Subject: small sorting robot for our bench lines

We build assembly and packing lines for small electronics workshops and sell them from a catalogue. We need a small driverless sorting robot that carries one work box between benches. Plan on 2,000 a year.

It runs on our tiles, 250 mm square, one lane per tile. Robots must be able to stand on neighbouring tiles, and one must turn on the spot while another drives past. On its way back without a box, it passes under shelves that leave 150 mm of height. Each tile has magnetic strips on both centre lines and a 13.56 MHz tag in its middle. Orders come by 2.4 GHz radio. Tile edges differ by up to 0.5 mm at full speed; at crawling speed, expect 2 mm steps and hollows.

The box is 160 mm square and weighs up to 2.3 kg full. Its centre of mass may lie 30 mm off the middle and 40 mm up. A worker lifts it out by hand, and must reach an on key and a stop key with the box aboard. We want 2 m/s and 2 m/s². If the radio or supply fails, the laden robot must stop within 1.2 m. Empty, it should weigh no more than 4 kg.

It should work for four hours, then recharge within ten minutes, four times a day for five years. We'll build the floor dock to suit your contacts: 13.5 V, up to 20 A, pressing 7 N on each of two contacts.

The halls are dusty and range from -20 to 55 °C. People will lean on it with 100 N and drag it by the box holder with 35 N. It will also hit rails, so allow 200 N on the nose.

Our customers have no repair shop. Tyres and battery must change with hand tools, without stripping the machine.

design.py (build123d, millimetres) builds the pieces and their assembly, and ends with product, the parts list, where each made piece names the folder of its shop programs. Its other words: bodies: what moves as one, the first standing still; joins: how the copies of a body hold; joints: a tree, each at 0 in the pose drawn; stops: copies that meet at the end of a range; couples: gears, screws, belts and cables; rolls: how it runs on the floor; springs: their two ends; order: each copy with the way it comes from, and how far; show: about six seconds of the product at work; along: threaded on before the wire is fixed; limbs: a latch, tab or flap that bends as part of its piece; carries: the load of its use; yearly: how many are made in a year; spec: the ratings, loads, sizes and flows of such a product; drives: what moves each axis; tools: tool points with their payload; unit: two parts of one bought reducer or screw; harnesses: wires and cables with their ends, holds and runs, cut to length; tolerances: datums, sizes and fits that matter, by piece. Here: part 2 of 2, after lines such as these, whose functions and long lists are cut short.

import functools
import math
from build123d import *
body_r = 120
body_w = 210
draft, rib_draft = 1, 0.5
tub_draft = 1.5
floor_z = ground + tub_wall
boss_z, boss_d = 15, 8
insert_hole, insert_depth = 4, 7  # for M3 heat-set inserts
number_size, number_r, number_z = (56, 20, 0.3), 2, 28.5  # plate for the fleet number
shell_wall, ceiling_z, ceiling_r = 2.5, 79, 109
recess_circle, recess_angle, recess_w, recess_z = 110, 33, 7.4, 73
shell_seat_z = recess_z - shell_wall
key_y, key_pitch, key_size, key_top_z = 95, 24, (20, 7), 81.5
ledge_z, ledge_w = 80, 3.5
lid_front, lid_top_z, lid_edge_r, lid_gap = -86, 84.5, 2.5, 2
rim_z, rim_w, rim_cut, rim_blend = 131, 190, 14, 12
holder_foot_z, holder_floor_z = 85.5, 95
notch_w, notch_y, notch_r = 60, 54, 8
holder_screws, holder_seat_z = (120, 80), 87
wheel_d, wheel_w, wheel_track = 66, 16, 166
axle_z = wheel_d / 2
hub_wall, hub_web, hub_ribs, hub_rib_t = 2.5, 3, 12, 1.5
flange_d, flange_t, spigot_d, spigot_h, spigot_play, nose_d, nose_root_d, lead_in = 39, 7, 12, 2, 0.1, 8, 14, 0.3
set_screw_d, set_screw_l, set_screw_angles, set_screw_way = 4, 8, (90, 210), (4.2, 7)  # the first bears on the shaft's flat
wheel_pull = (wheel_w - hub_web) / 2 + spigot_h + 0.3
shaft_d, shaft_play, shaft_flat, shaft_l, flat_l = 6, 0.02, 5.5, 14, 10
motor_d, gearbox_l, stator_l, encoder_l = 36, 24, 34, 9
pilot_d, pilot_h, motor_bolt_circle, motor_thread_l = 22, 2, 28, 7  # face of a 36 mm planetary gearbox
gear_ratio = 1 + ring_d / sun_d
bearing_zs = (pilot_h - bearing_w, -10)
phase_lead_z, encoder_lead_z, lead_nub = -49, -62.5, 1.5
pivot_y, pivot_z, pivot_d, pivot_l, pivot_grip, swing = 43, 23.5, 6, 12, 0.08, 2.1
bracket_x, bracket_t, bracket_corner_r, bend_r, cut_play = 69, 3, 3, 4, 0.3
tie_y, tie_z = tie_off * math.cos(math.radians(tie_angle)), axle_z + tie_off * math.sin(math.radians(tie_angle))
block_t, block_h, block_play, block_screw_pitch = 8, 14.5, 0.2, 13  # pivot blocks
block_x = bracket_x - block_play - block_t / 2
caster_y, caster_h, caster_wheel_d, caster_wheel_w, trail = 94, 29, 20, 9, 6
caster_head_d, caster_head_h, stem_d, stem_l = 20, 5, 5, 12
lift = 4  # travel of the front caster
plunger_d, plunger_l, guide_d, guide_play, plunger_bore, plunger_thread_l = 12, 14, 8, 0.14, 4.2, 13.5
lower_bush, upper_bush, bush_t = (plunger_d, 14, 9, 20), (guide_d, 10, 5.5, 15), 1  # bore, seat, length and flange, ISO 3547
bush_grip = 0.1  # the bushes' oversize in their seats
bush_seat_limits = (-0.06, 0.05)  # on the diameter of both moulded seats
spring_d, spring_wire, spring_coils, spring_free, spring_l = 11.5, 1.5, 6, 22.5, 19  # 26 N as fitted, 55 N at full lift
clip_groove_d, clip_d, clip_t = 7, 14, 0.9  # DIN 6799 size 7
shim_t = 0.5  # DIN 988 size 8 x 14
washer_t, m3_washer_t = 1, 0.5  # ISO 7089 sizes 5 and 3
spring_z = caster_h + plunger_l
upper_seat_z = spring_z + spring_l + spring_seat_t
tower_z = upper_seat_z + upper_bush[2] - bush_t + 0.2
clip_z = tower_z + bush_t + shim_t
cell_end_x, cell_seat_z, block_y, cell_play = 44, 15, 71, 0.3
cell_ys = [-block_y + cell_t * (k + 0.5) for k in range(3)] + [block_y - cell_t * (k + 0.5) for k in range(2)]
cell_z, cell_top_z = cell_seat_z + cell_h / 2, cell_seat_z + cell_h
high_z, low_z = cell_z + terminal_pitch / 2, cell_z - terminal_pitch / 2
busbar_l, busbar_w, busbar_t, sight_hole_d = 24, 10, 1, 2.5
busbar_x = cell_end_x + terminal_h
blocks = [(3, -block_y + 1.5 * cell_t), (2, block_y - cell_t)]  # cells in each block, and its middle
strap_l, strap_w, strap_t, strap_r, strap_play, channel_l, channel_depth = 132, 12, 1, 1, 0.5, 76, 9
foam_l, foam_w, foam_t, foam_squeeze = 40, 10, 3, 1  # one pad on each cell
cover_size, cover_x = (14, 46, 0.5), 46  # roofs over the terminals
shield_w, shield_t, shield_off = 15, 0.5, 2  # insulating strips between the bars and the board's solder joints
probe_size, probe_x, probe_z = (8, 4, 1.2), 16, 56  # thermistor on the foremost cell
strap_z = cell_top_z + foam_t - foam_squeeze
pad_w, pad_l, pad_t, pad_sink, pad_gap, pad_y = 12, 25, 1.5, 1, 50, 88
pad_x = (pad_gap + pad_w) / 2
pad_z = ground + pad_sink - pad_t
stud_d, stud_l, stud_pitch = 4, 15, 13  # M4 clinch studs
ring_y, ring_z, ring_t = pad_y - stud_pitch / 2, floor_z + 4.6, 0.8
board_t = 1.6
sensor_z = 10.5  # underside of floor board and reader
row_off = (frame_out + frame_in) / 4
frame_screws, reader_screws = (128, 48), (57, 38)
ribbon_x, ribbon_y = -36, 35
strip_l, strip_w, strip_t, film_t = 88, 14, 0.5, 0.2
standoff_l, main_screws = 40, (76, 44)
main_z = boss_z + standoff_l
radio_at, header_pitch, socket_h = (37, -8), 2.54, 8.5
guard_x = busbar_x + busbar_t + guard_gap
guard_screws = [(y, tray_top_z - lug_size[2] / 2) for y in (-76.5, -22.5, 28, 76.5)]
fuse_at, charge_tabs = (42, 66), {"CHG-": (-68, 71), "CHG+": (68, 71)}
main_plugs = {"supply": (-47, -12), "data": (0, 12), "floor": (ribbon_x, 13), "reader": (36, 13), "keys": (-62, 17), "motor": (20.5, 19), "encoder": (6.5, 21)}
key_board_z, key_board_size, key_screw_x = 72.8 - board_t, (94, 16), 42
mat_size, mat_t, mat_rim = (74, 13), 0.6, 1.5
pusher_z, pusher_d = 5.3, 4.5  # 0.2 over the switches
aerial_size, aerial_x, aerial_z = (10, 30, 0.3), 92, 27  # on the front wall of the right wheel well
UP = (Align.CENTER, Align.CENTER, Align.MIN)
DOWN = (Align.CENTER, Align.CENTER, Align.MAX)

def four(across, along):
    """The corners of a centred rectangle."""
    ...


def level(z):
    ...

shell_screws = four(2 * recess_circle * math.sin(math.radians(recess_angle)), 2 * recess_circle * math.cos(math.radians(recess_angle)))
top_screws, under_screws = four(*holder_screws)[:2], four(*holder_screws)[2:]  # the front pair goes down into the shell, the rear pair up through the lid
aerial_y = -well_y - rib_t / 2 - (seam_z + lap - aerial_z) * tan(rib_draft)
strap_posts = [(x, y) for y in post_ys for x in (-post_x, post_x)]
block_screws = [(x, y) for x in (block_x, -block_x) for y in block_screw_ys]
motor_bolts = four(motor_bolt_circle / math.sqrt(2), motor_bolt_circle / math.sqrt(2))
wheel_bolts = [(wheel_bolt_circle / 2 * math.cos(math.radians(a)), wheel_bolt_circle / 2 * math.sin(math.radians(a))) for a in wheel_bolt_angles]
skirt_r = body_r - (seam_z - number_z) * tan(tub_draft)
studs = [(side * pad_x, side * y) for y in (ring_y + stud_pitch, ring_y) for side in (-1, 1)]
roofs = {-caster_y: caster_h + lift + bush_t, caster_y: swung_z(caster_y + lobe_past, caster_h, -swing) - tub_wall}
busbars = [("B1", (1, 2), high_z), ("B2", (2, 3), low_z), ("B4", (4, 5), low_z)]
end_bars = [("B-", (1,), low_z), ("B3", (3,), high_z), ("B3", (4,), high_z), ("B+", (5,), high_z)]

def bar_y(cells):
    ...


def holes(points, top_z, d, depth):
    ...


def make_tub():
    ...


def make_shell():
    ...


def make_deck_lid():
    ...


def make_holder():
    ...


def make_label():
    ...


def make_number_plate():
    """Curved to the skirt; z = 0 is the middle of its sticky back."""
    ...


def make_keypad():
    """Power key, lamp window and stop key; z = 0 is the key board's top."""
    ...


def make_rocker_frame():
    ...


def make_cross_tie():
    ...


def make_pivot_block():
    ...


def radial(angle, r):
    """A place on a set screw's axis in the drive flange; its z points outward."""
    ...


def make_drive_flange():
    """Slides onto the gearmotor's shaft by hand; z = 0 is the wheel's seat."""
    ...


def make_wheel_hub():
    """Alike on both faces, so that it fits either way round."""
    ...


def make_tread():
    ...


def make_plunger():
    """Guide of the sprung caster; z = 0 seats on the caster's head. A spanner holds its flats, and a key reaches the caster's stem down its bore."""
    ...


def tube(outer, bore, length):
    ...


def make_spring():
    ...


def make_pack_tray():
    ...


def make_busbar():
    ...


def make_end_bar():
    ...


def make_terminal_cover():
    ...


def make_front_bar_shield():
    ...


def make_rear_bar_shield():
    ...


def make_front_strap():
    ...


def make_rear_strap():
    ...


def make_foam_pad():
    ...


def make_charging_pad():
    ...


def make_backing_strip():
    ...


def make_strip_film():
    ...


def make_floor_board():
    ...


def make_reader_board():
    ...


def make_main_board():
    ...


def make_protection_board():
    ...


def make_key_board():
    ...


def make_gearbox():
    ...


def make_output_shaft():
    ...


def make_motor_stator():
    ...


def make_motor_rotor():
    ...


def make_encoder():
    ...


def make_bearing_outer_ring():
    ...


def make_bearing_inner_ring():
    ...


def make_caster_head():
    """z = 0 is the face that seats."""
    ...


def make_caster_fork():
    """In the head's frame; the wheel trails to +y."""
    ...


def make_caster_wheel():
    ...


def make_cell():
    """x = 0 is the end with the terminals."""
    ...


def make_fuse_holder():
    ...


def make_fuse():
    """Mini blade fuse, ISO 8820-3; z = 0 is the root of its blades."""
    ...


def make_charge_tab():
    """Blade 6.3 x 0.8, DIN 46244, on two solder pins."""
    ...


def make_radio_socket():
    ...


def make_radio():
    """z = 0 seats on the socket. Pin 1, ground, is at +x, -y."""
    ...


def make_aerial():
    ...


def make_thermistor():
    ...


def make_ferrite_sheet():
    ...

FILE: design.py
def make_button_screw(length):
    with BuildPart() as screw:
        with BuildSketch(Plane.XZ):
            with BuildLine():
                Polyline((1.2, 1.65), (0, 1.65), (0, -length), (1.15, -length), (1.5, 0.35 - length), (1.5, 0), (2.85, 0), (2.85, 0.25))
                RadiusArc((2.85, 0.25), (1.2, 1.65), -3.2)
            make_face()
        revolve()
        with BuildSketch(level(1.65)):
            RegularPolygon(1, 6, major_radius=False)
        extrude(amount=-1.1, mode=Mode.SUBTRACT)
    return screw.part


def make_tapping_screw(d, length):
    head_d, head_h = 1.9 * d, 0.83 * d
    with BuildPart() as screw:
        with BuildSketch(Plane.XZ) as section:
            Polygon((0, -length), (0.1 * d, -length), (d / 2, 0.8 * d - length), (d / 2, 0), (head_d / 2, 0), (head_d / 2, head_h), (0, head_h), align=None)
            fillet(section.vertices().group_by(Axis.X)[-1].sort_by(Axis.Y)[-1], 0.35 * d)
        revolve()
        with Locations((0, 0, head_h)), PolarLocations(0, 2, angular_range=180):
            Box(d, 0.25 * d, d, mode=Mode.SUBTRACT)
    return screw.part


def make_pivot_pin():
    """z = 0 is the underside of its head."""
    with BuildPart() as pin:
        Cylinder(pivot_d / 2, pivot_l, align=DOWN)
        chamfer(pin.edges().group_by(Axis.Z)[0], 0.6)
        Cylinder((pivot_d + pivot_grip) / 2, bracket_t - 0.3, align=DOWN)  # knurled neck
        Cylinder(pivot_d / 2 + 1.5, 1.2, align=UP)
    return pin.part


def make_set_screw():
    """z = 0 is the end with the socket."""
    with BuildPart() as screw:
        Cylinder(set_screw_d / 2, set_screw_l, align=DOWN)
        chamfer(screw.edges().group_by(Axis.Z)[0], 0.48)
        with BuildSketch():
            RegularPolygon(1, 6, major_radius=False)
        extrude(amount=-3, mode=Mode.SUBTRACT)
    return screw.part


def make_bush(bore, seat, length, flange):
    """z = 0 is the face of the flange that seats. The bore is as it closes when pressed in."""
    with BuildPart() as bush:
        Cylinder((seat + bush_grip) / 2, length - bush_t, align=DOWN)
        chamfer(bush.edges().group_by(Axis.Z)[0], 0.5)
        Cylinder(flange / 2, bush_t, align=UP)
        Hole(bore / 2)
        chamfer(bush.edges().group_by(Axis.Z)[-1].sort_by(SortBy.RADIUS)[0], lead_in)
    return bush.part


def make_lower_bush():
    return make_bush(*lower_bush)


def make_upper_bush():
    return make_bush(*upper_bush)


def make_nut(d, flats, height, flange=0):
    with BuildPart() as nut:
        Cylinder(0.58 * flats, height, align=UP)
        chamfer(nut.edges().filter_by(GeomType.CIRCLE), 0.07 * flats)
        with BuildSketch():
            RegularPolygon(flats / 2, 6, major_radius=False)
        extrude(amount=height, mode=Mode.INTERSECT)
        if flange:
            Cylinder(flange / 2, d / 5, align=UP)
        Hole(d / 2)
    return nut.part


def make_lock_nut():
    with BuildPart() as nut:
        add(make_nut(stem_d, 8, 4.7))
        with Locations((0, 0, 4.7)):
            Cone(3.75, 3.2, 1.5, align=UP)
        Hole(stem_d / 2)
    return nut.part


def make_washer():
    return tube(10, 5.3, washer_t)


def make_m3_washer():
    return tube(7, 3.2, m3_washer_t)


def make_clip_shim():
    return tube(clip_d, guide_d, shim_t)


def make_insert():
    with BuildPart() as insert:
        Cylinder(insert_hole / 2, 5, align=DOWN)
        Hole(1.5)
    return insert.part


def make_stud():
    with BuildPart() as stud:
        Cylinder(stud_d / 2, stud_l, align=UP)
        chamfer(stud.edges().group_by(Axis.Z)[-1], 0.45)
    return stud.part


def make_standoff():
    with BuildPart() as standoff:
        with BuildSketch():
            RegularPolygon(2.75, 6, major_radius=False)
        extrude(amount=standoff_l)
        Cylinder(1.5, 6, align=DOWN)
        chamfer(standoff.edges().group_by(Axis.Z)[0], 0.3)
        holes([(0, 0)], standoff_l, 3, 8)
    return standoff.part


def make_e_clip():
    with BuildPart() as clip:
        with BuildSketch():
            Circle(clip_d / 2)
            Circle(clip_groove_d / 2, mode=Mode.SUBTRACT)
            Rectangle(clip_d, 5.8, align=(Align.MIN, Align.CENTER), mode=Mode.SUBTRACT)
        extrude(amount=clip_t)
    return clip.part


# Places. Copy 1 of a drive's pieces is the right one (+x); copy 1 of a caster's is the front one.
motors = [Location((side * bracket_x, 0, axle_z), (0, side * 90, 0)) for side in (1, -1)]
wheels = [Location((side * wheel_track / 2, 0, axle_z), (0, side * 90, 0)) for side in (1, -1)]
flanges = [place * Pos(0, 0, -hub_web / 2) for place in wheels]
wheel_seats = [place * Pos(x, y, hub_web / 2) for place in wheels for x, y in wheel_bolts]
set_screw_tips = (shaft_flat - shaft_d / 2, (shaft_d - shaft_play) / 2)
casters = [Location((0, y, caster_h)) for y in roofs]
rows = [Rot(0, 0, 90 * k) * Pos(row_off, 0, sensor_z + board_t) for k in range(4)]
upright = Location(Plane.YZ)
guard = Pos(guard_x, 0, 0) * upright
tub_inserts = [(*p, boss_z) for p in block_screws + four(*main_screws)] + [(*p, strap_z) for p in strap_posts] + [(*p, shell_seat_z) for p in shell_screws]
flipped = Rot(180, 0, 0)
holder_seats = [Location((*p, holder_seat_z)) for p in top_screws] + [Location((*p, cell_top_z)) * flipped for p in under_screws]
on_washer = Pos(0, 0, m3_washer_t)


def outward(side, x, y, z):
    return Location((side * x, y, z), (0, side * 90, 0))


def bar_place(cells, z):
    """Each bar's tab points toward the cells' middle height."""
    return Pos(busbar_x, bar_y(cells), z) * upright * Rot(0, 0, 180 * (z < cell_z))


def shield_places(middle_y):
    return [Pos(busbar_x + busbar_t, middle_y, z) * upright for z in (high_z + shield_off, low_z - shield_off)]


if __name__ == "__main__":
    flange, hub, tread, gearbox, shaft = make_drive_flange(), make_wheel_hub(), make_tread(), make_gearbox(), make_output_shaft()
    stator, rotor, encoder, outer_ring, inner_ring = make_motor_stator(), make_motor_rotor(), make_encoder(), make_bearing_outer_ring(), make_bearing_inner_ring()
    head, fork, roller, front_shield, rear_shield = make_caster_head(), make_caster_fork(), make_caster_wheel(), make_front_bar_shield(), make_rear_bar_shield()
    cell, busbar, foam, pad, strip, film = make_cell(), make_busbar(), make_foam_pad(), make_charging_pad(), make_backing_strip(), make_strip_film()
    screw, long_screw, small_screw, board_screw, washer = make_button_screw(8), make_button_screw(12), make_tapping_screw(2.2, 6), make_tapping_screw(2.9, 9.5), make_m3_washer()
    insert, stud, standoff, pad_nut, ring_nut = make_insert(), make_stud(), make_standoff(), make_nut(4, 7, 4.6, 10), make_nut(4, 7, 3.2)
    set_screw, block_screw = make_set_screw(), make_button_screw(20)
    pin, block, end_bar, cover, charge_tab = make_pivot_pin(), make_pivot_block(), make_end_bar(), make_terminal_cover(), make_charge_tab()
    assembly = Compound(children=[
        Location() * make_tub(),  # Tub-1
        Location() * make_shell(),  # Shell-1
        Location() * make_deck_lid(),  # Deck lid-1
        Location() * make_holder(),  # Holder-1
        Location((0, 0, holder_floor_z)) * make_label(),  # Label-1
        Location((0, key_y, key_board_z + board_t)) * make_keypad(),  # Keypad-1
        Location((0, -skirt_r, number_z), (90 + tub_draft, 0, 0)) * make_number_plate(),  # Number plate-1
        Location() * make_rocker_frame(),  # Rocker frame-1
        outward(1, 0, tie_y, tie_z) * make_cross_tie(),  # Cross tie-1
        *[outward(side, bracket_x + bracket_t, tie_y, tie_z) * screw for side in (1, -1)],  # Tie screw
        *[outward(side, bracket_x + bracket_t, pivot_y, pivot_z) * pin for side in (1, -1)],  # Pivot pin
        *[Pos(x - block_t / 2, 0, 0) * upright * block for x in (block_x, -block_x)],  # Pivot block
        *[place * gearbox for place in motors],  # Gearbox
        *[place * shaft for place in motors],  # Output shaft
        *[place * Pos(0, 0, z) * outer_ring for place in motors for z in bearing_zs],  # Bearing outer ring
        *[place * Pos(0, 0, z) * inner_ring for place in motors for z in bearing_zs],  # Bearing inner ring
        *[place * stator for place in motors],  # Motor stator
        *[place * rotor for place in motors],  # Motor rotor
        *[place * encoder for place in motors],  # Encoder
        *[place * flange for place in flanges],  # Drive flange
        *[place * radial(angle, r + set_screw_l) * set_screw for place in flanges for angle, r in zip(set_screw_angles, set_screw_tips)],  # Set screw
        *[place * hub for place in wheels],  # Wheel hub
        *[place * tread for place in wheels],  # Tread
        *[place * washer for place in wheel_seats],  # Wheel washer
        *[place * on_washer * screw for place in wheel_seats],  # Wheel screw
        *[place * head for place in casters],  # Caster head
        *[place * fork for place in casters],  # Caster fork
        *[Location((0, y + trail, caster_wheel_d / 2), (0, 90, 0)) * roller for y in roofs],  # Caster wheel
        casters[0] * make_plunger(),  # Plunger-1
        Location((0, -caster_y, spring_z)) * make_spring(),  # Spring-1
        Location((0, -caster_y, roofs[-caster_y])) * flipped * make_lower_bush(),  # Lower bush-1
        Location((0, -caster_y, tower_z)) * make_upper_bush(),  # Upper bush-1
        Location((0, -caster_y, tower_z + bush_t)) * make_clip_shim(),  # Clip shim-1
        Location((0, -caster_y, clip_z)) * make_e_clip(),  # Retaining clip-1
        Location((0, caster_y, caster_h + bracket_t)) * make_washer(),  # Caster washer-1
        Location((0, caster_y, caster_h + bracket_t + washer_t)) * make_lock_nut(),  # Caster nut-1
        Location() * make_pack_tray(),  # Pack tray-1
        *[Location((cell_end_x, y, cell_z)) * cell for y in cell_ys],  # Cell
        *[bar_place(cells, z) * busbar for _, cells, z in busbars],  # Busbar
        *[bar_place(cells, z) * end_bar for _, cells, z in end_bars],  # End bar
        *[place * front_shield for place in shield_places(blocks[0][1])],  # Front bar shield
        *[place * rear_shield for place in shield_places(blocks[1][1])],  # Rear bar shield
        *[Location((cover_x, end * (block_y + 2 - cover_size[1] / 2), cell_top_z)) * cover for end in (-1, 1)],  # Terminal cover
        Location((probe_x, -block_y, probe_z), (90, 0, 0)) * make_thermistor(),  # Thermistor-1
        *[Location((0, y, strap_z - foam_t)) * foam for y in cell_ys],  # Foam pad
        Location((0, blocks[0][1], strap_z)) * make_front_strap(),  # Front strap-1
        Location((0, blocks[1][1], strap_z)) * make_rear_strap(),  # Rear strap-1
        *[Location((side * pad_x, side * pad_y, pad_z)) * pad for side in (-1, 1)],  # Charging pad
        *[Location((x, y, pad_z)) * stud for x, y in studs],  # Stud
        *[Location((x, y, floor_z)) * pad_nut for x, y in studs],  # Pad nut
        *[Location((x, y, ring_z + ring_t)) * ring_nut for x, y in studs[2:]],  # Terminal nut
        Location((0, 0, sensor_z)) * make_floor_board(),  # Floor board-1
        *[place * film for place in rows],  # Strip film
        *[place * Pos(0, 0, film_t) * strip for place in rows],  # Backing strip
        Location((0, 0, sensor_z)) * make_reader_board(),  # Reader board-1
        Location((0, 0, sensor_z + board_t)) * make_ferrite_sheet(),  # Ferrite sheet-1
        guard * make_protection_board(),  # Protection board-1
        guard * Location((*fuse_at, board_t), (0, 0, 90)) * make_fuse_holder(),  # Fuse holder-1
        guard * Location((*fuse_at, board_t + 7.4), (0, 0, 90)) * make_fuse(),  # Fuse-1
        *[guard * Pos(y, z, board_t) * charge_tab for y, z in charge_tabs.values()],  # Charge tab
        *[Location((x, y, boss_z)) * standoff for x, y in four(*main_screws)],  # Standoff
        Location((0, 0, main_z)) * make_main_board(),  # Main board-1
        Location((*radio_at, main_z + board_t)) * make_radio_socket(),  # Radio socket-1
        Location((*radio_at, main_z + board_t + socket_h)) * make_radio(),  # Radio-1
        Location((0, key_y, key_board_z)) * make_key_board(),  # Key board-1
        Location((aerial_x, aerial_y, aerial_z), (90 - rib_draft, 0, 0)) * make_aerial(),  # Aerial-1
        *[Location(at) * insert for at in tub_inserts],  # Insert
        *[Location((x, y, ledge_z)) * insert for x, y in top_screws],  # Shell insert
        *[Location((x, y, lid_top_z)) * flipped * insert for x, y in under_screws],  # Holder insert
        *[place * Pos(x, y, bracket_t) * screw for place in motors for x, y in motor_bolts],  # Motor screw
        *[Location((x, y, boss_z + block_h)) * washer for x, y in block_screws],  # Bracket washer
        *[Location((x, y, boss_z + block_h)) * on_washer * block_screw for x, y in block_screws],  # Bracket screw
        *[Location((x, y, strap_z + strap_t)) * screw for x, y in strap_posts],  # Strap screw
        *[Location((x, y, main_z + board_t)) * screw for x, y in four(*main_screws)],  # Main board screw
        *[Location((x, y, recess_z)) * washer for x, y in shell_screws],  # Shell washer
        *[Location((x, y, recess_z)) * on_washer * screw for x, y in shell_screws],  # Shell screw
        *[place * washer for place in holder_seats],  # Holder washer
        *[place * on_washer * long_screw for place in holder_seats],  # Holder screw
        *[Location((x, y, sensor_z + board_t)) * small_screw for x, y in four(*frame_screws) + four(*reader_screws)],  # Sensor screw
        *[Location((x, key_y, key_board_z)) * flipped * small_screw for x in (-key_screw_x, key_screw_x)],  # Key board screw
        *[guard * Pos(y, z, board_t) * board_screw for y, z in guard_screws],  # Protection board screw
    ])


def copies(name, last, first=1):
    return [f"{name}-{k}" for k in range(first, last + 1)]


def made(folder, material, finish, **more):
    return {"folder": folder, "material": material, "finish": finish, **more}


def bought(name, material, finish, grams, *threads):
    return {"bought": name, "material": material, "finish": finish, "grams": grams, **({"threads": list(threads)} if threads else {})}


def thread(d, pitch, start, end, male=False):
    return {"male": male, "d": d, "pitch": pitch, "from": list(start), "to": list(end)}


def put(names, way=(0, 0, 1), travel=90):
    return {"put": [names] if isinstance(names, str) else names, "from": list(way), "travel": travel}


def hinge(name, on, moves, at, axis, **more):
    return {"name": name, "type": "hinge", "on": on, "moves": moves, "at": list(at), "axis": list(axis), **more}


def caster_parts(k):
    return [f"Caster {part}-{k}" for part in ("head", "fork", "wheel")]


def drive_steps(k, side):
    unit = [f"{part}-{k}" for part in ("Gearbox", "Output shaft", "Motor stator", "Motor rotor", "Encoder")] + copies("Bearing outer ring", 2 * k, 2 * k - 1) + copies("Bearing inner ring", 2 * k, 2 * k - 1)
    screws = [put(f"Set screw-{2 * k - 1 + j}", Plane(flanges[k - 1] * radial(angle, 0)).z_dir, 20) for j, angle in enumerate(set_screw_angles)]
    return [{"put": unit, "path": [[-side * (pilot_h + 0.5), 0, 0], [0, 0, -40]]}, put(copies("Motor screw", 4 * k, 4 * k - 3), (side, 0, 0), 20), put(f"Drive flange-{k}", (side, 0, 0), 20), *screws]


def wheel_steps(k, side):
    return [{"group": f"wheel {k}", "steps": [{"put": [f"Wheel hub-{k}"]}, {"put": [f"Tread-{k}"], "in_place": "poured"}]},
            {"put": [f"@wheel {k}"], "path": [[side * wheel_pull, 0, 0], [0, 0, 70]]},
            *[put(copies(name, 3 * k, 3 * k - 2), (side, 0, 0), 20) for name in ("Wheel washer", "Wheel screw")]]


def pad_steps(k):
    return [{"group": f"contact {k}", "steps": [{"put": [f"Charging pad-{k}"]}, put([f"Stud-{k}", f"Stud-{k + 2}"], BELOW, 20)]}, put(f"@contact {k}", BELOW, 30)]


BELOW = (0, 0, -1)
GEARMOTOR = "brushless planetary gearbox motor 36 mm, 12 V 25 W, 5:1, 650 rpm, 0.35 N m, flatted shaft 6 x 14, with 1024-line magnetic encoder"
CASTER = "swivel castor with ball race, polyurethane-tyred wheel 20 x 9 on ball bearings, stem M5 x 12 with hexagon socket, 15 kg"
SIDES = (("right", 1, 1), ("left", 2, -1))
STRAPS = {"Front strap-1": copies("Foam pad", 3), "Rear strap-1": copies("Foam pad", 5, 4)}
BARS = copies("Busbar", len(busbars)) + copies("End bar", len(end_bars))
YELLOW = "#f4c20d plastic"
tile, tile_step = 250, 0.5
key_swing = 8  # degrees, 0.7 at the switch


def socket(board, ref, **more):
    return {"board": f"{board}-1", "ref": ref, **more}


def harness(name, after, a, b, run, wires, holds=None, cover=None, cables=None):
    """A harness without branches, from end a to end b."""
    return {"name": name, "after": after, "ends": {"a": a, "b": b}, "holds": holds or {}, "runs": [{"via": ["a", *run, "b"], **({"cover": cover} if cover else {})}], "wires": wires, "cables": cables or []}


def pin_to_pin(nets, size="AWG28", amps=0.1, colours=("red", "black", "yellow", "green", "blue", "white", "grey")):
    return [[net, f"a.{k}", f"b.{k}", f"{size} {colour}", amps] for k, (net, colour) in enumerate(zip(nets, colours), 1)]


def heavy(net, colour):
    return pin_to_pin([net], "AWG12 silicone", 20, [colour])


def drive_harnesses(name, k, side):
    letter, outlet_y = name[0].upper(), motor_d / 2 + lead_nub
    lead = lambda part, z, pitch: {"on": f"{part}-{k}", "by": "lead", "at": [side * (bracket_x + z), outlet_y, axle_z], "out": [0, 1, 0], "row": [1, 0, 0], "pitch": pitch}
    x, encoder_x, keyed = side * main_plugs["motor"][0], side * main_plugs["encoder"][0], "each lead rises in line with its own socket and is marked L or R"
    return [harness(f"{name.title()} motor", "Radio-1", lead("Motor stator", phase_lead_z, 2.4), socket("Main board", f"J{2 + k}", keyed=keyed),
                    [76, [x, 33, 44], [x, 34, 68], [x, 27, 79]], pin_to_pin([f"{letter}_{phase}" for phase in "UVW"], "AWG20 silicone", 2.5, ("yellow", "green", "blue")), cover="twisted"),
            harness(f"{name.title()} encoder", "Radio-1", lead("Encoder", encoder_lead_z, 1), socket("Main board", f"J{4 + k}", keyed=keyed),
                    [68, [encoder_x, 32, 42], [encoder_x, 34, 62], [encoder_x, 28, 70]], pin_to_pin(["+3V3", "GND", f"{letter}_A", f"{letter}_B", f"{letter}_ANGLE"]))]


def charge_harness(name, net, colour, k, side, run, holds):
    """From a ring on a pad's stud to a yellow insulated flag on the pack; each lead reaches only its own tab."""
    ring = {"on": f"Stud-{k + 2}", "by": "ring M4", "at": [side * pad_x, side * ring_y, ring_z], "out": [side, 0, 0], "row": [0, 0, 1]}
    flag = {"on": f"Charge tab-{k}", "by": "flag", "mm2": 6, "amps": 24, "at": [guard_x + board_t + 8, *charge_tabs[net]], "out": list(BELOW), "after": "Strap screw-1"}
    return harness(name, "Pad nut-1", ring, flag, run, heavy(net, colour), holds)


def tie(post, off, z, way):
    """A cable tie round one of the tub's posts; the lead runs up or down it."""
    return {"t": {"tie": "Tub-1", "at": [post[0] + off[0], post[1] + off[1], z], "along": [0, 0, way]}}


# Rails
#   Pack: five cells, 11.5 V. Their bars are soldered straight into the protection board, where the 25 A fuse stands at the plus tab and a resistor at every tap. The monitor itself trips at 2.75 V a cell.
#   Charge: dock, 13.5 V 20 A, through pads, charge leads, ideal diode, 25 A fuse and charge switch. The diode needs no controller, and leaves the pads dead away from the dock.
#     With the charge switch open, 220 ohm across it trickle a flat pack up until the monitor can run.
#   VBAT: 8 A fuse, discharge switch and supply lead to the main board; 5 A with both motors at rated torque. The charge switch is not in this loop, so braking current always returns to the cells.
#     The supply lead is the only ground between pack and main board; no core of the data lead lies in parallel with it.
#   +3V3: converter on the main board, 2 A; controller, radio, sensors and lamps take about 0.4 A.
# Loads and inputs
#   Motors, 2.5 A rated and 4 A peak, 0.75 ohm, 0.145 V s at the wheel: bridges U6 and U7 (8 A), motor leads.
#   Brake: whenever the bridges are cut or the supply fails, Q1 on the main board draws a steady 3.2 A from the two motors. That is 14 N, just under the tyres' grip, from 2 down to 0.7 m/s; the laden robot stops within 1 m.
#     A capacitor, charged while latch U8 is armed, lets Q1 work for 5 s after a cut; then the wheels roll freely.
#     After a second's standing the controller switches the bridges off and leaves U8 armed, so that Q1 stays off too.
#   Stop key (key lead; a parted lead counts as pressed), watchdog and controller: each clears latch U8, which cuts the bridges until the controller arms it anew. The watchdog also resets the controller.
#   Encoders: controller's timers, encoder leads. Hall rows: controller's converters, floor ribbon. Tag reader: serial line, reader lead.
#   Power key (key lead, data lead) and dock (optocoupler U5 across the pads): each wakes the cell monitor, whose controller closes the switches.
#   Dock present: optocoupler U6 across the pads, whatever the switches do; two cores of the data lead, controller's input.
#   Thermistor: cell monitor, its own lead. Radio: socket J10, coax to the aerial.
AHEAD, RIGHT = (0, -1, 0), (1, 0, 0)
harnesses = [
    charge_harness("Charge minus", "CHG-", "black", 1, -1, [45, [-58, -83, 22], "t", 158, [-48, -82, 63], [-20, -80, 54], [30, -84, 47], [51, -83, 47], [59, -72, 55]], tie(shell_screws[0], (0, 6.6), 47, 1)),
    charge_harness("Charge plus", "CHG+", "red", 2, 1, [38, [54, 77, 16], [60, 69, 24], "t", 33], tie(strap_posts[3], (0, 7.2), 35, 1)),
    harness("Thermistor", "Protection board screw-1",
            {"on": "Thermistor-1", "by": "lead", "at": [probe_x + probe_size[0] / 2, -block_y - 0.7, probe_z], "out": [1, 0, 0], "row": [0, 0, 1], "pitch": 1.2}, socket("Protection board", "J6"),
            [28], pin_to_pin(["TS", "B-"], amps=0.01, colours=("black", "black"))),
    harness("Supply", "Strap screw-1", socket("Protection board", "J5"), socket("Main board", "J1"),
            [134, [54, -22, 73], [35, -20, 75], [0, -20, 68], [-30, -15, 75], [-42, -12, 79]], pin_to_pin(["VBAT", "GND"], "AWG18 silicone", 5)),
    harness("Battery data", "Strap screw-1", socket("Protection board", "J7"), socket("Main board", "J2"),
            [72, [50, 8, 77], [25, 5, 76], [5, 8, 73]], pin_to_pin(["DOCK_LOW>GND", "SDA", "SCL", "DOCK", "KEY_A", "KEY_B"], colours=("black", "yellow", "green", "blue", "white", "grey"))),
    *[lead for side in SIDES for lead in drive_harnesses(*side)],
    harness("Floor ribbon", "Radio-1", socket("Floor board", "J1", after="Sensor screw-1"), socket("Main board", "J7"), [82, [ribbon_x, 35, 58], [ribbon_x, 24, 73]], [],
            cables=[{"kind": "ribbon 9-way 1.0 pitch", "from": "a", "to": "b", "cores": [[net, str(k), str(k), "grey", 0.1] for k, net in enumerate(("+3V3", "GND", "SEL0", "SEL1", "SEL2", "ROW0", "ROW1", "ROW2", "ROW3"), 1)]}]),
    harness("Reader", "Radio-1", socket("Reader board", "J1", after="Sensor screw-1"), socket("Main board", "J8"), [82, [31, 34, 40], [33, 33, 62], [35, 23, 72]], pin_to_pin(["+3V3", "GND", "TAG_TX", "TAG_RX"])),
    harness("Keys", "Radio-1", socket("Main board", "J9"), socket("Key board", "J1"), [102, [-61, 24, 72], [-67, 45, 70], [-67, 62, 68], [-58, 76, 70], [-54, 86, 70], "t", 72, [-52, 94, 43], [-42, 96, 38], [-31, 97, 48]],
            pin_to_pin(["+3V3", "GND", "STOP", "LAMP_G", "LAMP_R", "KEY_A", "KEY_B"]), tie(shell_screws[2], (5.5, 0), 58, -1)),
    harness("Aerial", "Strap screw-1", {"on": "Radio-1", "by": "U.FL", "at": [radio_at[0] - 22.5, radio_at[1], main_z + board_t + socket_h + 4.7], "out": [0, 0, 1], "exit": [0, 1, 0]},
            {"on": "Aerial-1", "by": "lead", "at": [aerial_x, aerial_y - 1, aerial_z + 14], "out": [0, 0, 1]}, [105, [24, 1, 74], [48, -4, 73], [64, -22, 74], [66, -44, 74], "t", 50, [75, -50, 55], [88, -43, 54]], [],
            tie(strap_posts[1], (5, 0), 65, -1), cables=[{"kind": "coax", "d": 1.13, "from": "a", "to": "b", "amps": 0.05}]),
]

product = {
    "name": "Mini sorting robot with work-box holder",
    "yearly": 2000,
    "pieces": {
        "Tub": made("tub", "PC-ABS", "#121214 plastic"),
        "Shell": made("shell", "PC-ABS", YELLOW),
        "Deck lid": made("deck_lid", "PC-ABS", YELLOW),
        "Holder": made("holder", "ABS", "#ff7f0a plastic"),
        "Label": made("label", "PET", "#e8eae6 plastic"),
        "Keypad": made("keypad", "silicone", "#3a2408 translucent plastic"),  # smoked, so that the lamps shine through
        "Number plate": made("number_plate", "PET", "#1c1c1e plastic"),
        "Rocker frame": made("rocker_frame", "aluminium 5052-H32", "aluminium"),
        "Cross tie": made("cross_tie", "aluminium 6061-T6", "aluminium"),
        "Drive flange": made("drive_flange", "aluminium 6061-T6", "aluminium"),
        "Pivot block": made("pivot_block", "acetal (POM)", "#e6e6e0 plastic"),
        "Wheel hub": made("wheel_hub", "PA6-GF30", "dark grey plastic"),
        "Tread": made("tread", "TPU", "black rubber"),
        "Plunger": made("plunger", "stainless steel 303", "stainless steel"),
        "Spring": made("spring", "stainless steel 304", "stainless steel"),
        "Pack tray": made("pack_tray", "PC-ABS V0", "#3b3d42 plastic"),
        "Busbar": made("busbar", "aluminium 1050-H14", "aluminium"),
        "End bar": made("end_bar", "aluminium 1050-H14", "aluminium"),
        "Terminal cover": made("terminal_cover", "PC V0", "black plastic"),
        "Front bar shield": made("front_bar_shield", "PC V0", "black plastic"),
        "Rear bar shield": made("rear_bar_shield", "PC V0", "black plastic"),
        "Front strap": made("front_strap", "galvanised steel DX51D", "zinc steel"),
        "Rear strap": made("rear_strap", "galvanised steel DX51D", "zinc steel"),
        "Foam pad": made("foam_pad", "foam", "dark grey foam"),
        "Charging pad": made("charging_pad", "copper", "nickel"),
        "Backing strip": made("backing_strip", "electrical steel M400-50A", "steel"),
        "Strip film": made("strip_film", "PET", "#d9d2b0 plastic"),
        "Floor board": made("floor_board", "FR4", "green plastic"),
        "Reader board": made("reader_board", "FR4", "green plastic"),
        "Main board": made("main_board", "FR4", "green plastic"),
        "Protection board": made("protection_board", "FR4", "green plastic"),
        "Key board": made("key_board", "FR4", "green plastic"),
        "Gearbox": bought(GEARMOTOR, "steel", "steel", 95, *[thread(3, 0.5, (x, y, 0), (x, y, -motor_thread_l)) for x, y in motor_bolts]),
        "Output shaft": bought(GEARMOTOR, "steel C45", "steel", 32),
        "Bearing outer ring": bought(GEARMOTOR, "bearing steel 100Cr6", "steel", 2),
        "Bearing inner ring": bought(GEARMOTOR, "bearing steel 100Cr6", "steel", 0.8),
        "Motor stator": bought(GEARMOTOR, "steel and copper", "blackened steel", 135),
        "Motor rotor": bought(GEARMOTOR, "steel", "steel", 48),
        "Encoder": bought(GEARMOTOR, "PBT", "black plastic", 12),
        "Caster head": bought(CASTER, "stainless steel", "stainless steel", 12, thread(stem_d, 0.8, (0, 0, 0), (0, 0, stem_l), True)),
        "Caster fork": bought(CASTER, "stainless steel", "stainless steel", 8),
        "Caster wheel": bought(CASTER, "polyurethane on steel", "black plastic", 4),
        "Cell": bought("lithium titanate prismatic cell 2.3 V 2.9 Ah, 63 x 14 x 97, sleeved", "aluminium", "#2f62b3 plastic", 150),
        "Thermistor": bought("self-adhesive NTC thermistor 10k with leads", "polyimide and epoxy", "#b5701c plastic", 0.1),
        "Ferrite sheet": bought("self-adhesive ferrite sheet 50 x 38 x 0.3, 13.56 MHz", "ferrite", "dark grey plastic", 2),
        "Radio": bought("radio module nRF24L01+, 2.4 GHz, 3.3 V, 2 x 4 pins (GND, VCC, CE, CSN, SCK, MOSI, MISO, IRQ), U.FL", "FR4", "#1d3f78 plastic", 4),
        "Radio socket": bought("pin socket 2 x 4, pitch 2.54", "PBT and tinned brass", "black plastic", 0.7),
        "Aerial": bought("self-adhesive film aerial 2.4 GHz, 30 x 10", "polyimide and copper", "black plastic", 0.3),
        "Fuse holder": bought("board holder for a mini blade fuse, 30 A", "nylon and tinned brass", "black plastic", 1.6),
        "Fuse": bought("mini blade fuse 32 V 25 A", "nylon and zinc", "#e6e0cf plastic", 0.6),
        "Charge tab": bought("board tab 6.3 x 0.8, DIN 46244, 25 A", "tinned brass", "tin", 0.5),
        "Pivot pin": bought("press-in pin 6 h9 x 12 with flat head and knurled neck", "stainless steel", "stainless steel", 3.3),
        "Lower bush": bought("flanged plain bush 12 x 14 x 9, flange 20, plastic", "filled pa6 with solid lubricant", "dark grey plastic", 0.8),
        "Upper bush": bought("flanged plain bush 8 x 10 x 5.5, flange 15, plastic", "filled pa6 with solid lubricant", "dark grey plastic", 0.4),
        "Clip shim": bought("shim ring DIN 988 8 x 14 x 0.5", "steel", "steel", 0.4),
        "Standoff": bought("brass board pillar M3 x 40, stud 6, tapped 8 deep", "brass", "brass", 8.6, thread(3, 0.5, (0, 0, 0), (0, 0, -6), True), thread(3, 0.5, (0, 0, standoff_l), (0, 0, standoff_l - 8))),
        "Caster washer": {"bought": "ISO7089 M5"},
        "Caster nut": {"bought": "ISO7040 M5"},
        "Pad nut": bought("flange nut M4, brass", "brass", "brass", 1.5, thread(4, 0.7, (0, 0, 0), (0, 0, 4.6))),
        # Machine screws, set screws, studs, standoffs and the front caster's stem carry a nylon locking patch, as liquid locker crazes PC-ABS; the names leave it out
        "Terminal nut": {"bought": "ISO4032 M4"},
        "Stud": {"bought": "STUD M4x15"},
        "Retaining clip": {"bought": "DIN6799 7"},
        "Set screw": {"bought": "ISO4026 M4x8"},
        # Screws that clamp plastic have a captive washer and take 0.25 N m; the clamped piece bears on the insert.
        **{name: {"bought": "ISO7089 M3"} for name in ("Shell washer", "Holder washer", "Bracket washer", "Wheel washer")},
        **{name: {"bought": "INSERT M3x5"} for name in ("Insert", "Shell insert", "Holder insert")},
        **{name: {"bought": "ISO7380 M3x8"} for name in ("Motor screw", "Tie screw", "Wheel screw", "Strap screw", "Main board screw", "Shell screw")},
        "Holder screw": {"bought": "ISO7380 M3x12"},
        "Bracket screw": {"bought": "ISO7380 M3x20"},
        **{name: {"bought": "TAPPING 2.2x6"} for name in ("Sensor screw", "Key board screw")},
        "Protection board screw": {"bought": "TAPPING 2.9x9.5"},
    },

    "bodies": {
        "chassis": ["Tub-1"],
        "rocker": [*[name for part in ("Pivot pin", "Gearbox", "Motor stator", "Encoder") for name in copies(part, 2)], *copies("Bearing outer ring", 4), *copies("Motor screw", 8),
                   "Rocker frame-1", "Cross tie-1", *copies("Tie screw", 2), "Caster head-2", "Caster washer-1", "Caster nut-1"],
        **{f"{name} wheel": [copy for part, n in (("Output shaft", 1), ("Drive flange", 1), ("Wheel hub", 1), ("Tread", 1), ("Bearing inner ring", 2), ("Set screw", 2), ("Wheel washer", 3), ("Wheel screw", 3))
                             for copy in copies(part, n * k, n * (k - 1) + 1)] for name, k, _ in SIDES},
        **{f"{name} rotor": [f"Motor rotor-{k}"] for name, k, _ in SIDES},
        "front strut": ["Plunger-1", "Clip shim-1", "Retaining clip-1", "Caster head-1"],
        "front fork": ["Caster fork-1"], "front roller": ["Caster wheel-1"],
        "rear fork": ["Caster fork-2"], "rear roller": ["Caster wheel-2"],
    },
    "joins": [
        *[[name, "Tub-1", "press"] for name in copies("Insert", len(tub_inserts))],
        *[[name, "Shell-1", "press"] for name in copies("Shell insert", 2)],
        *[[name, "Holder-1", "press"] for name in copies("Holder insert", 2)],
        *[[f"Stud-{k + 1}", f"Charging pad-{k % 2 + 1}", "press"] for k in range(4)],  # clinched: the copper flows into a groove under a flush, ribbed head
        *[[name, "Rocker frame-1", "press"] for name in copies("Pivot pin", 2)],
        ["Lower bush-1", "Tub-1", "press"], ["Upper bush-1", "Tub-1", "press"],
        *[[f"Tread-{k}", f"Wheel hub-{k}", "overmould"] for k in (1, 2)],
        # Each "glue" is a self-adhesive back, or double-sided tape between and under the cells, without thickness
        *[[foam, strap, "glue"] for strap, foams in STRAPS.items() for foam in foams],
        *[[f"Cell-{k}", f"Cell-{k + 1}", "glue"] for k in (1, 2, 4)],
        *[[name, "Pack tray-1", "glue"] for name in copies("Cell", 5)],
        *[[f"{'Front' if cells[0] <= blocks[0][0] else 'Rear'} bar shield-{1 + (z < cell_z)}", name, "glue"] for name, (_, cells, z) in zip(BARS, busbars + end_bars)],
        ["Terminal cover-1", "Cell-2", "glue"], ["Terminal cover-2", "Cell-5", "glue"],
        *[[name, f"Cell-{n}", "weld"] for name, (_, cells, _) in zip(BARS, busbars + end_bars) for n in cells],  # laser welds, made in a jig that holds the tabs in their places
        *[[name, "Protection board-1", "solder"] for name in BARS + copies("Charge tab", 2)],
        *[[name, "Floor board-1", "glue"] for name in copies("Strip film", 4)],
        *[[f"Backing strip-{k}", f"Strip film-{k}", "glue"] for k in range(1, 5)],
        ["Ferrite sheet-1", "Reader board-1", "glue"], ["Aerial-1", "Tub-1", "glue"], ["Thermistor-1", "Cell-1", "glue"], ["Label-1", "Holder-1", "glue"], ["Number plate-1", "Tub-1", "glue"],
        # Radio and fuse are plugged into spring contacts and pull out by hand
        ["Radio socket-1", "Main board-1", "solder"], ["Radio-1", "Radio socket-1", "press"],
        ["Fuse holder-1", "Protection board-1", "solder"], ["Fuse-1", "Fuse holder-1", "press"],
    ],
    "joints": [
        hinge("rocker", "chassis", "rocker", (0, pivot_y, pivot_z), (1, 0, 0), range=[-swing, swing], holds_by="load"),  # the track sets it
        *[hinge(f"{name} wheel", "rocker", f"{name} wheel", (side * wheel_track / 2, 0, axle_z), (1, 0, 0)) for name, _, side in SIDES],
        *[hinge(f"{name} rotor", "rocker", f"{name} rotor", (side * (bracket_x - gearbox_l), 0, axle_z), (1, 0, 0)) for name, _, side in SIDES],
        {"name": "caster lift", "type": "slide", "on": "chassis", "moves": "front strut", "at": [0, -caster_y, spring_z], "axis": [0, 0, 1], "range": [0, lift]},
        hinge("front swivel", "front strut", "front fork", (0, -caster_y, caster_h - caster_head_h), (0, 0, 1)),
        hinge("rear swivel", "rocker", "rear fork", (0, caster_y, caster_h - caster_head_h), (0, 0, 1)),
        hinge("front roller", "front fork", "front roller", (0, trail - caster_y, caster_wheel_d / 2), (1, 0, 0)),
        hinge("rear roller", "rear fork", "rear roller", (0, trail + caster_y, caster_wheel_d / 2), (1, 0, 0)),
    ],
    "limbs": [{"name": name, "of": "Keypad-1", "box": [[x - key_size[0] / 2, -key_size[1] / 2, pusher_z - 0.1], [x + key_size[0] / 2, key_size[1] / 2, 10]],
               "at": [x, key_y + mat_size[1] / 2 - mat_rim, ceiling_z], "axis": [1, 0, 0], "range": [0, key_swing]} for name, x in (("power key", -key_pitch), ("stop key", key_pitch))],
    "stops": [{"joint": "caster lift", "at": 0, "between": ["Clip shim-1", "Upper bush-1"]}, {"joint": "caster lift", "at": lift, "between": ["Caster head-1", "Lower bush-1"]},
              {"joint": "rocker", "at": -swing, "between": ["Rocker frame-1", "Tub-1"]}, {"joint": "rocker", "at": swing, "between": ["Rocker frame-1", "Tub-1"]}],
    "springs": [{"copy": "Spring-1", "from": ["chassis", [0, -caster_y, spring_z + spring_l]], "to": ["front strut", [0, -caster_y, spring_z]]}],
    "couples": [{"follows": f"{name} rotor", "drive": f"{name} wheel", "ratio": gear_ratio, "between": [f"Motor rotor-{k}", f"Output shaft-{k}"], "unit": True} for name, k, _ in SIDES],
    # Laden, 2 m/s2 asks 0.2 N m of each wheel. The controller holds them to 590 rpm, just over 2 m/s, which the motors reach from 11 V.
    "drives": [{"joint": f"{name} wheel", "by": [f"Motor stator-{k}", f"Motor rotor-{k}"], "rated": 0.3, "peak": 0.5, "speed": 3540} for name, k, _ in SIDES],
    "rolls": {"along": [0, -1, 0], "wheels": [["right wheel", "Tread-1"], ["left wheel", "Tread-2"], ["front roller", "Caster wheel-1"], ["rear roller", "Caster wheel-2"]]},
    "tools": [{"on": "Holder-1", "at": [0, 0, holder_floor_z], "payload_kg": 2.3}],
    "carries": [{"on": ["Holder-1"], "newtons": 23}],
    "tolerances": {"Tub": {"features": [{"at": [0, -caster_y, z + length / 2], "d": seat, "size": list(bush_seat_limits)}
                                        for z, (_, seat, length, _) in ((roofs[-caster_y], lower_bush), (upper_seat_z, upper_bush))]}},
    "harnesses": harnesses,
    "order": [
        {"put": ["Tub-1"]},
        put(copies("Insert", len(tub_inserts))),
        put("Lower bush-1", BELOW, 40),
        put("Upper bush-1", travel=20),
        {"put": ["Aerial-1"], "path": [[0, -8, 0], [0, 0, 70]]},
        {"group": "floor sensor", "steps": [{"put": ["Floor board-1"]}, put(copies("Strip film", 4), travel=10), put(copies("Backing strip", 4), travel=10)]},
        put("@floor sensor"),
        {"group": "reader", "steps": [{"put": ["Reader board-1"]}, put("Ferrite sheet-1", travel=10)]},
        put("@reader"),
        put(copies("Sensor screw", 8)),
        *pad_steps(1), *pad_steps(2),
        put(copies("Pad nut", 4)),
        put(copies("Terminal nut", 2)),
        put(copies("Standoff", 4)),
        {"group": "rocker", "steps": [{"put": ["Rocker frame-1"]}, *[put(f"Pivot pin-{k}", (side, 0, 0), 20) for _, k, side in SIDES],
                                      put("Cross tie-1", travel=20), *[put(f"Tie screw-{k}", (side, 0, 0), 20) for _, k, side in SIDES],
                                      *[step for steps in (drive_steps, wheel_steps) for _, k, side in SIDES for step in steps(k, side)]]},
        put("@rocker"),
        *[{"put": [f"Pivot block-{k}"], "path": [[-side * (block_t + 1.5), 0, 0], [0, 0, 70]]} for _, k, side in SIDES],
        put(copies("Bracket washer", 4)),
        put(copies("Bracket screw", 4)),
        put(caster_parts(2), BELOW, 50),
        put("Caster washer-1"),
        put("Caster nut-1"),
        {"group": "front strut", "steps": [{"put": ["Plunger-1"]}, put(caster_parts(1), BELOW, 20), put("Spring-1", travel=30)]},
        put("@front strut", BELOW, 70),
        put("Clip shim-1", travel=20),
        put("Retaining clip-1", (-1, 0, 0), 30),
        {"group": "controller", "steps": [{"put": ["Main board-1"]}, put("Radio socket-1", travel=20)]},
        put("@controller", travel=40),
        put(copies("Main board screw", 4), travel=40),
        put("Radio-1", travel=30),
        # The pack is built and tested on the bench, and goes in as one, with its fuse out.
        {"group": "protection", "steps": [{"put": ["Protection board-1"]}, put(["Fuse holder-1", *copies("Charge tab", 2)], RIGHT, 20)]},
        {"group": "front cells", "steps": [{"put": ["Cell-1"]}, put("Cell-2", (0, 1, 0), 20), put("Cell-3", (0, 1, 0), 20), put(copies("Busbar", 2) + copies("End bar", 2), RIGHT, 10)]},
        {"group": "rear cells", "steps": [{"put": ["Cell-4"]}, put("Cell-5", AHEAD, 20), put(["Busbar-3", *copies("End bar", 4, 3)], RIGHT, 10)]},
        {"group": "pack", "steps": [{"put": ["Pack tray-1"]}, put("@front cells"), put("@rear cells"), put("Thermistor-1", AHEAD, 10), put(copies("Front bar shield", 2) + copies("Rear bar shield", 2), RIGHT, 20),
                                    put("@protection", RIGHT, 20), put(copies("Protection board screw", 4), RIGHT, 20), put(copies("Terminal cover", 2), travel=10)]},
        put("@pack"),
        *[step for strap, foams in STRAPS.items() for step in ({"group": f"padded {strap}", "steps": [{"put": [strap]}, put(foams, BELOW, 15)]}, put(f"@padded {strap}", travel=20))],
        put(copies("Strap screw", 4), travel=20),
        put("Fuse-1", RIGHT, 20),
        {"group": "shell", "steps": [{"put": ["Shell-1"]}, put(copies("Shell insert", 2), travel=20), put("Keypad-1", BELOW, 50), put("Key board-1", BELOW, 50), put(copies("Key board screw", 2), BELOW, 50)]},
        put("@shell", travel=50),
        put(copies("Shell washer", 4), travel=20),
        put(copies("Shell screw", 4), travel=20),
        # Holder and lid come off together by two screws from above, which opens the hatch over fuse, plugs and programming pads.
        {"group": "top", "steps": [{"put": ["Holder-1"]}, put(copies("Holder insert", 2), BELOW, 15), put("Label-1", travel=50), put("Deck lid-1", BELOW, 20),
                                   put(copies("Holder washer", 4, 3), BELOW, 20), put(copies("Holder screw", 4, 3), BELOW, 20)]},
        {"put": ["@top"], "path": [[0, -lid_gap - 0.1, 0], [0, 0, 30]]},
        put(copies("Holder washer", 2), travel=50),
        put(copies("Holder screw", 2), travel=50),
        put("Number plate-1", AHEAD, 10),
    ],
    "show": [
        {"move": {"power key": key_swing}, "seconds": 0.3},
        {"move": {"power key": 0}, "seconds": 0.2},
        {"light": True, "seconds": 0.3},
        {"move": {"roll": tile}, "seconds": 1.2},
        {"move": {"roll": tile + 30, "caster lift": 2 * tile_step}, "seconds": 0.2},
        {"move": {"roll": tile + caster_y, "caster lift": 0, "rocker": math.degrees(tile_step / (caster_y - trail + pivot_y))}, "seconds": 0.3},
        {"move": {"roll": 2 * tile, "rocker": 0}, "seconds": 0.9},
        {"move": {"roll": 2 * tile - 40, "front swivel": 180, "rear swivel": -180}, "seconds": 0.8},
        {"move": {"roll": 0}, "seconds": 1.8},
    ],
    "spec": {"size": [body_w, 2 * body_r, rim_z], "volts": 11.5, "watts": 7, "run_hours": 4,
             "loads": [{"on": "Holder-1", "newtons": 100, "way": [0, 0, -1], "at": [0, 0, holder_floor_z]},  # a hand leans on it
                       {"on": "Holder-1", "newtons": 35, "way": [0, -1, 0], "at": [notch_w / 2 + notch_r, -rim_w / 2, rim_z]},  # dragged by one wall; as the wheels roll freely, only a jerk reaches this
                       {"on": "Tub-1", "newtons": 200, "way": [0, 1, 0], "at": [0, -body_r, axle_z]},  # runs into a rail
                       *[{"on": f"Caster head-{k}", "newtons": 60, "way": [0, 0.3, 1], "at": [0, y, caster_h - caster_head_h]} for k, y in enumerate(roofs, 1)],  # a seam at full speed
                       *[{"joint": f"{name} wheel", "newton_metres": 0.5} for name, _, _ in SIDES]],
             "grams": 3200},
}
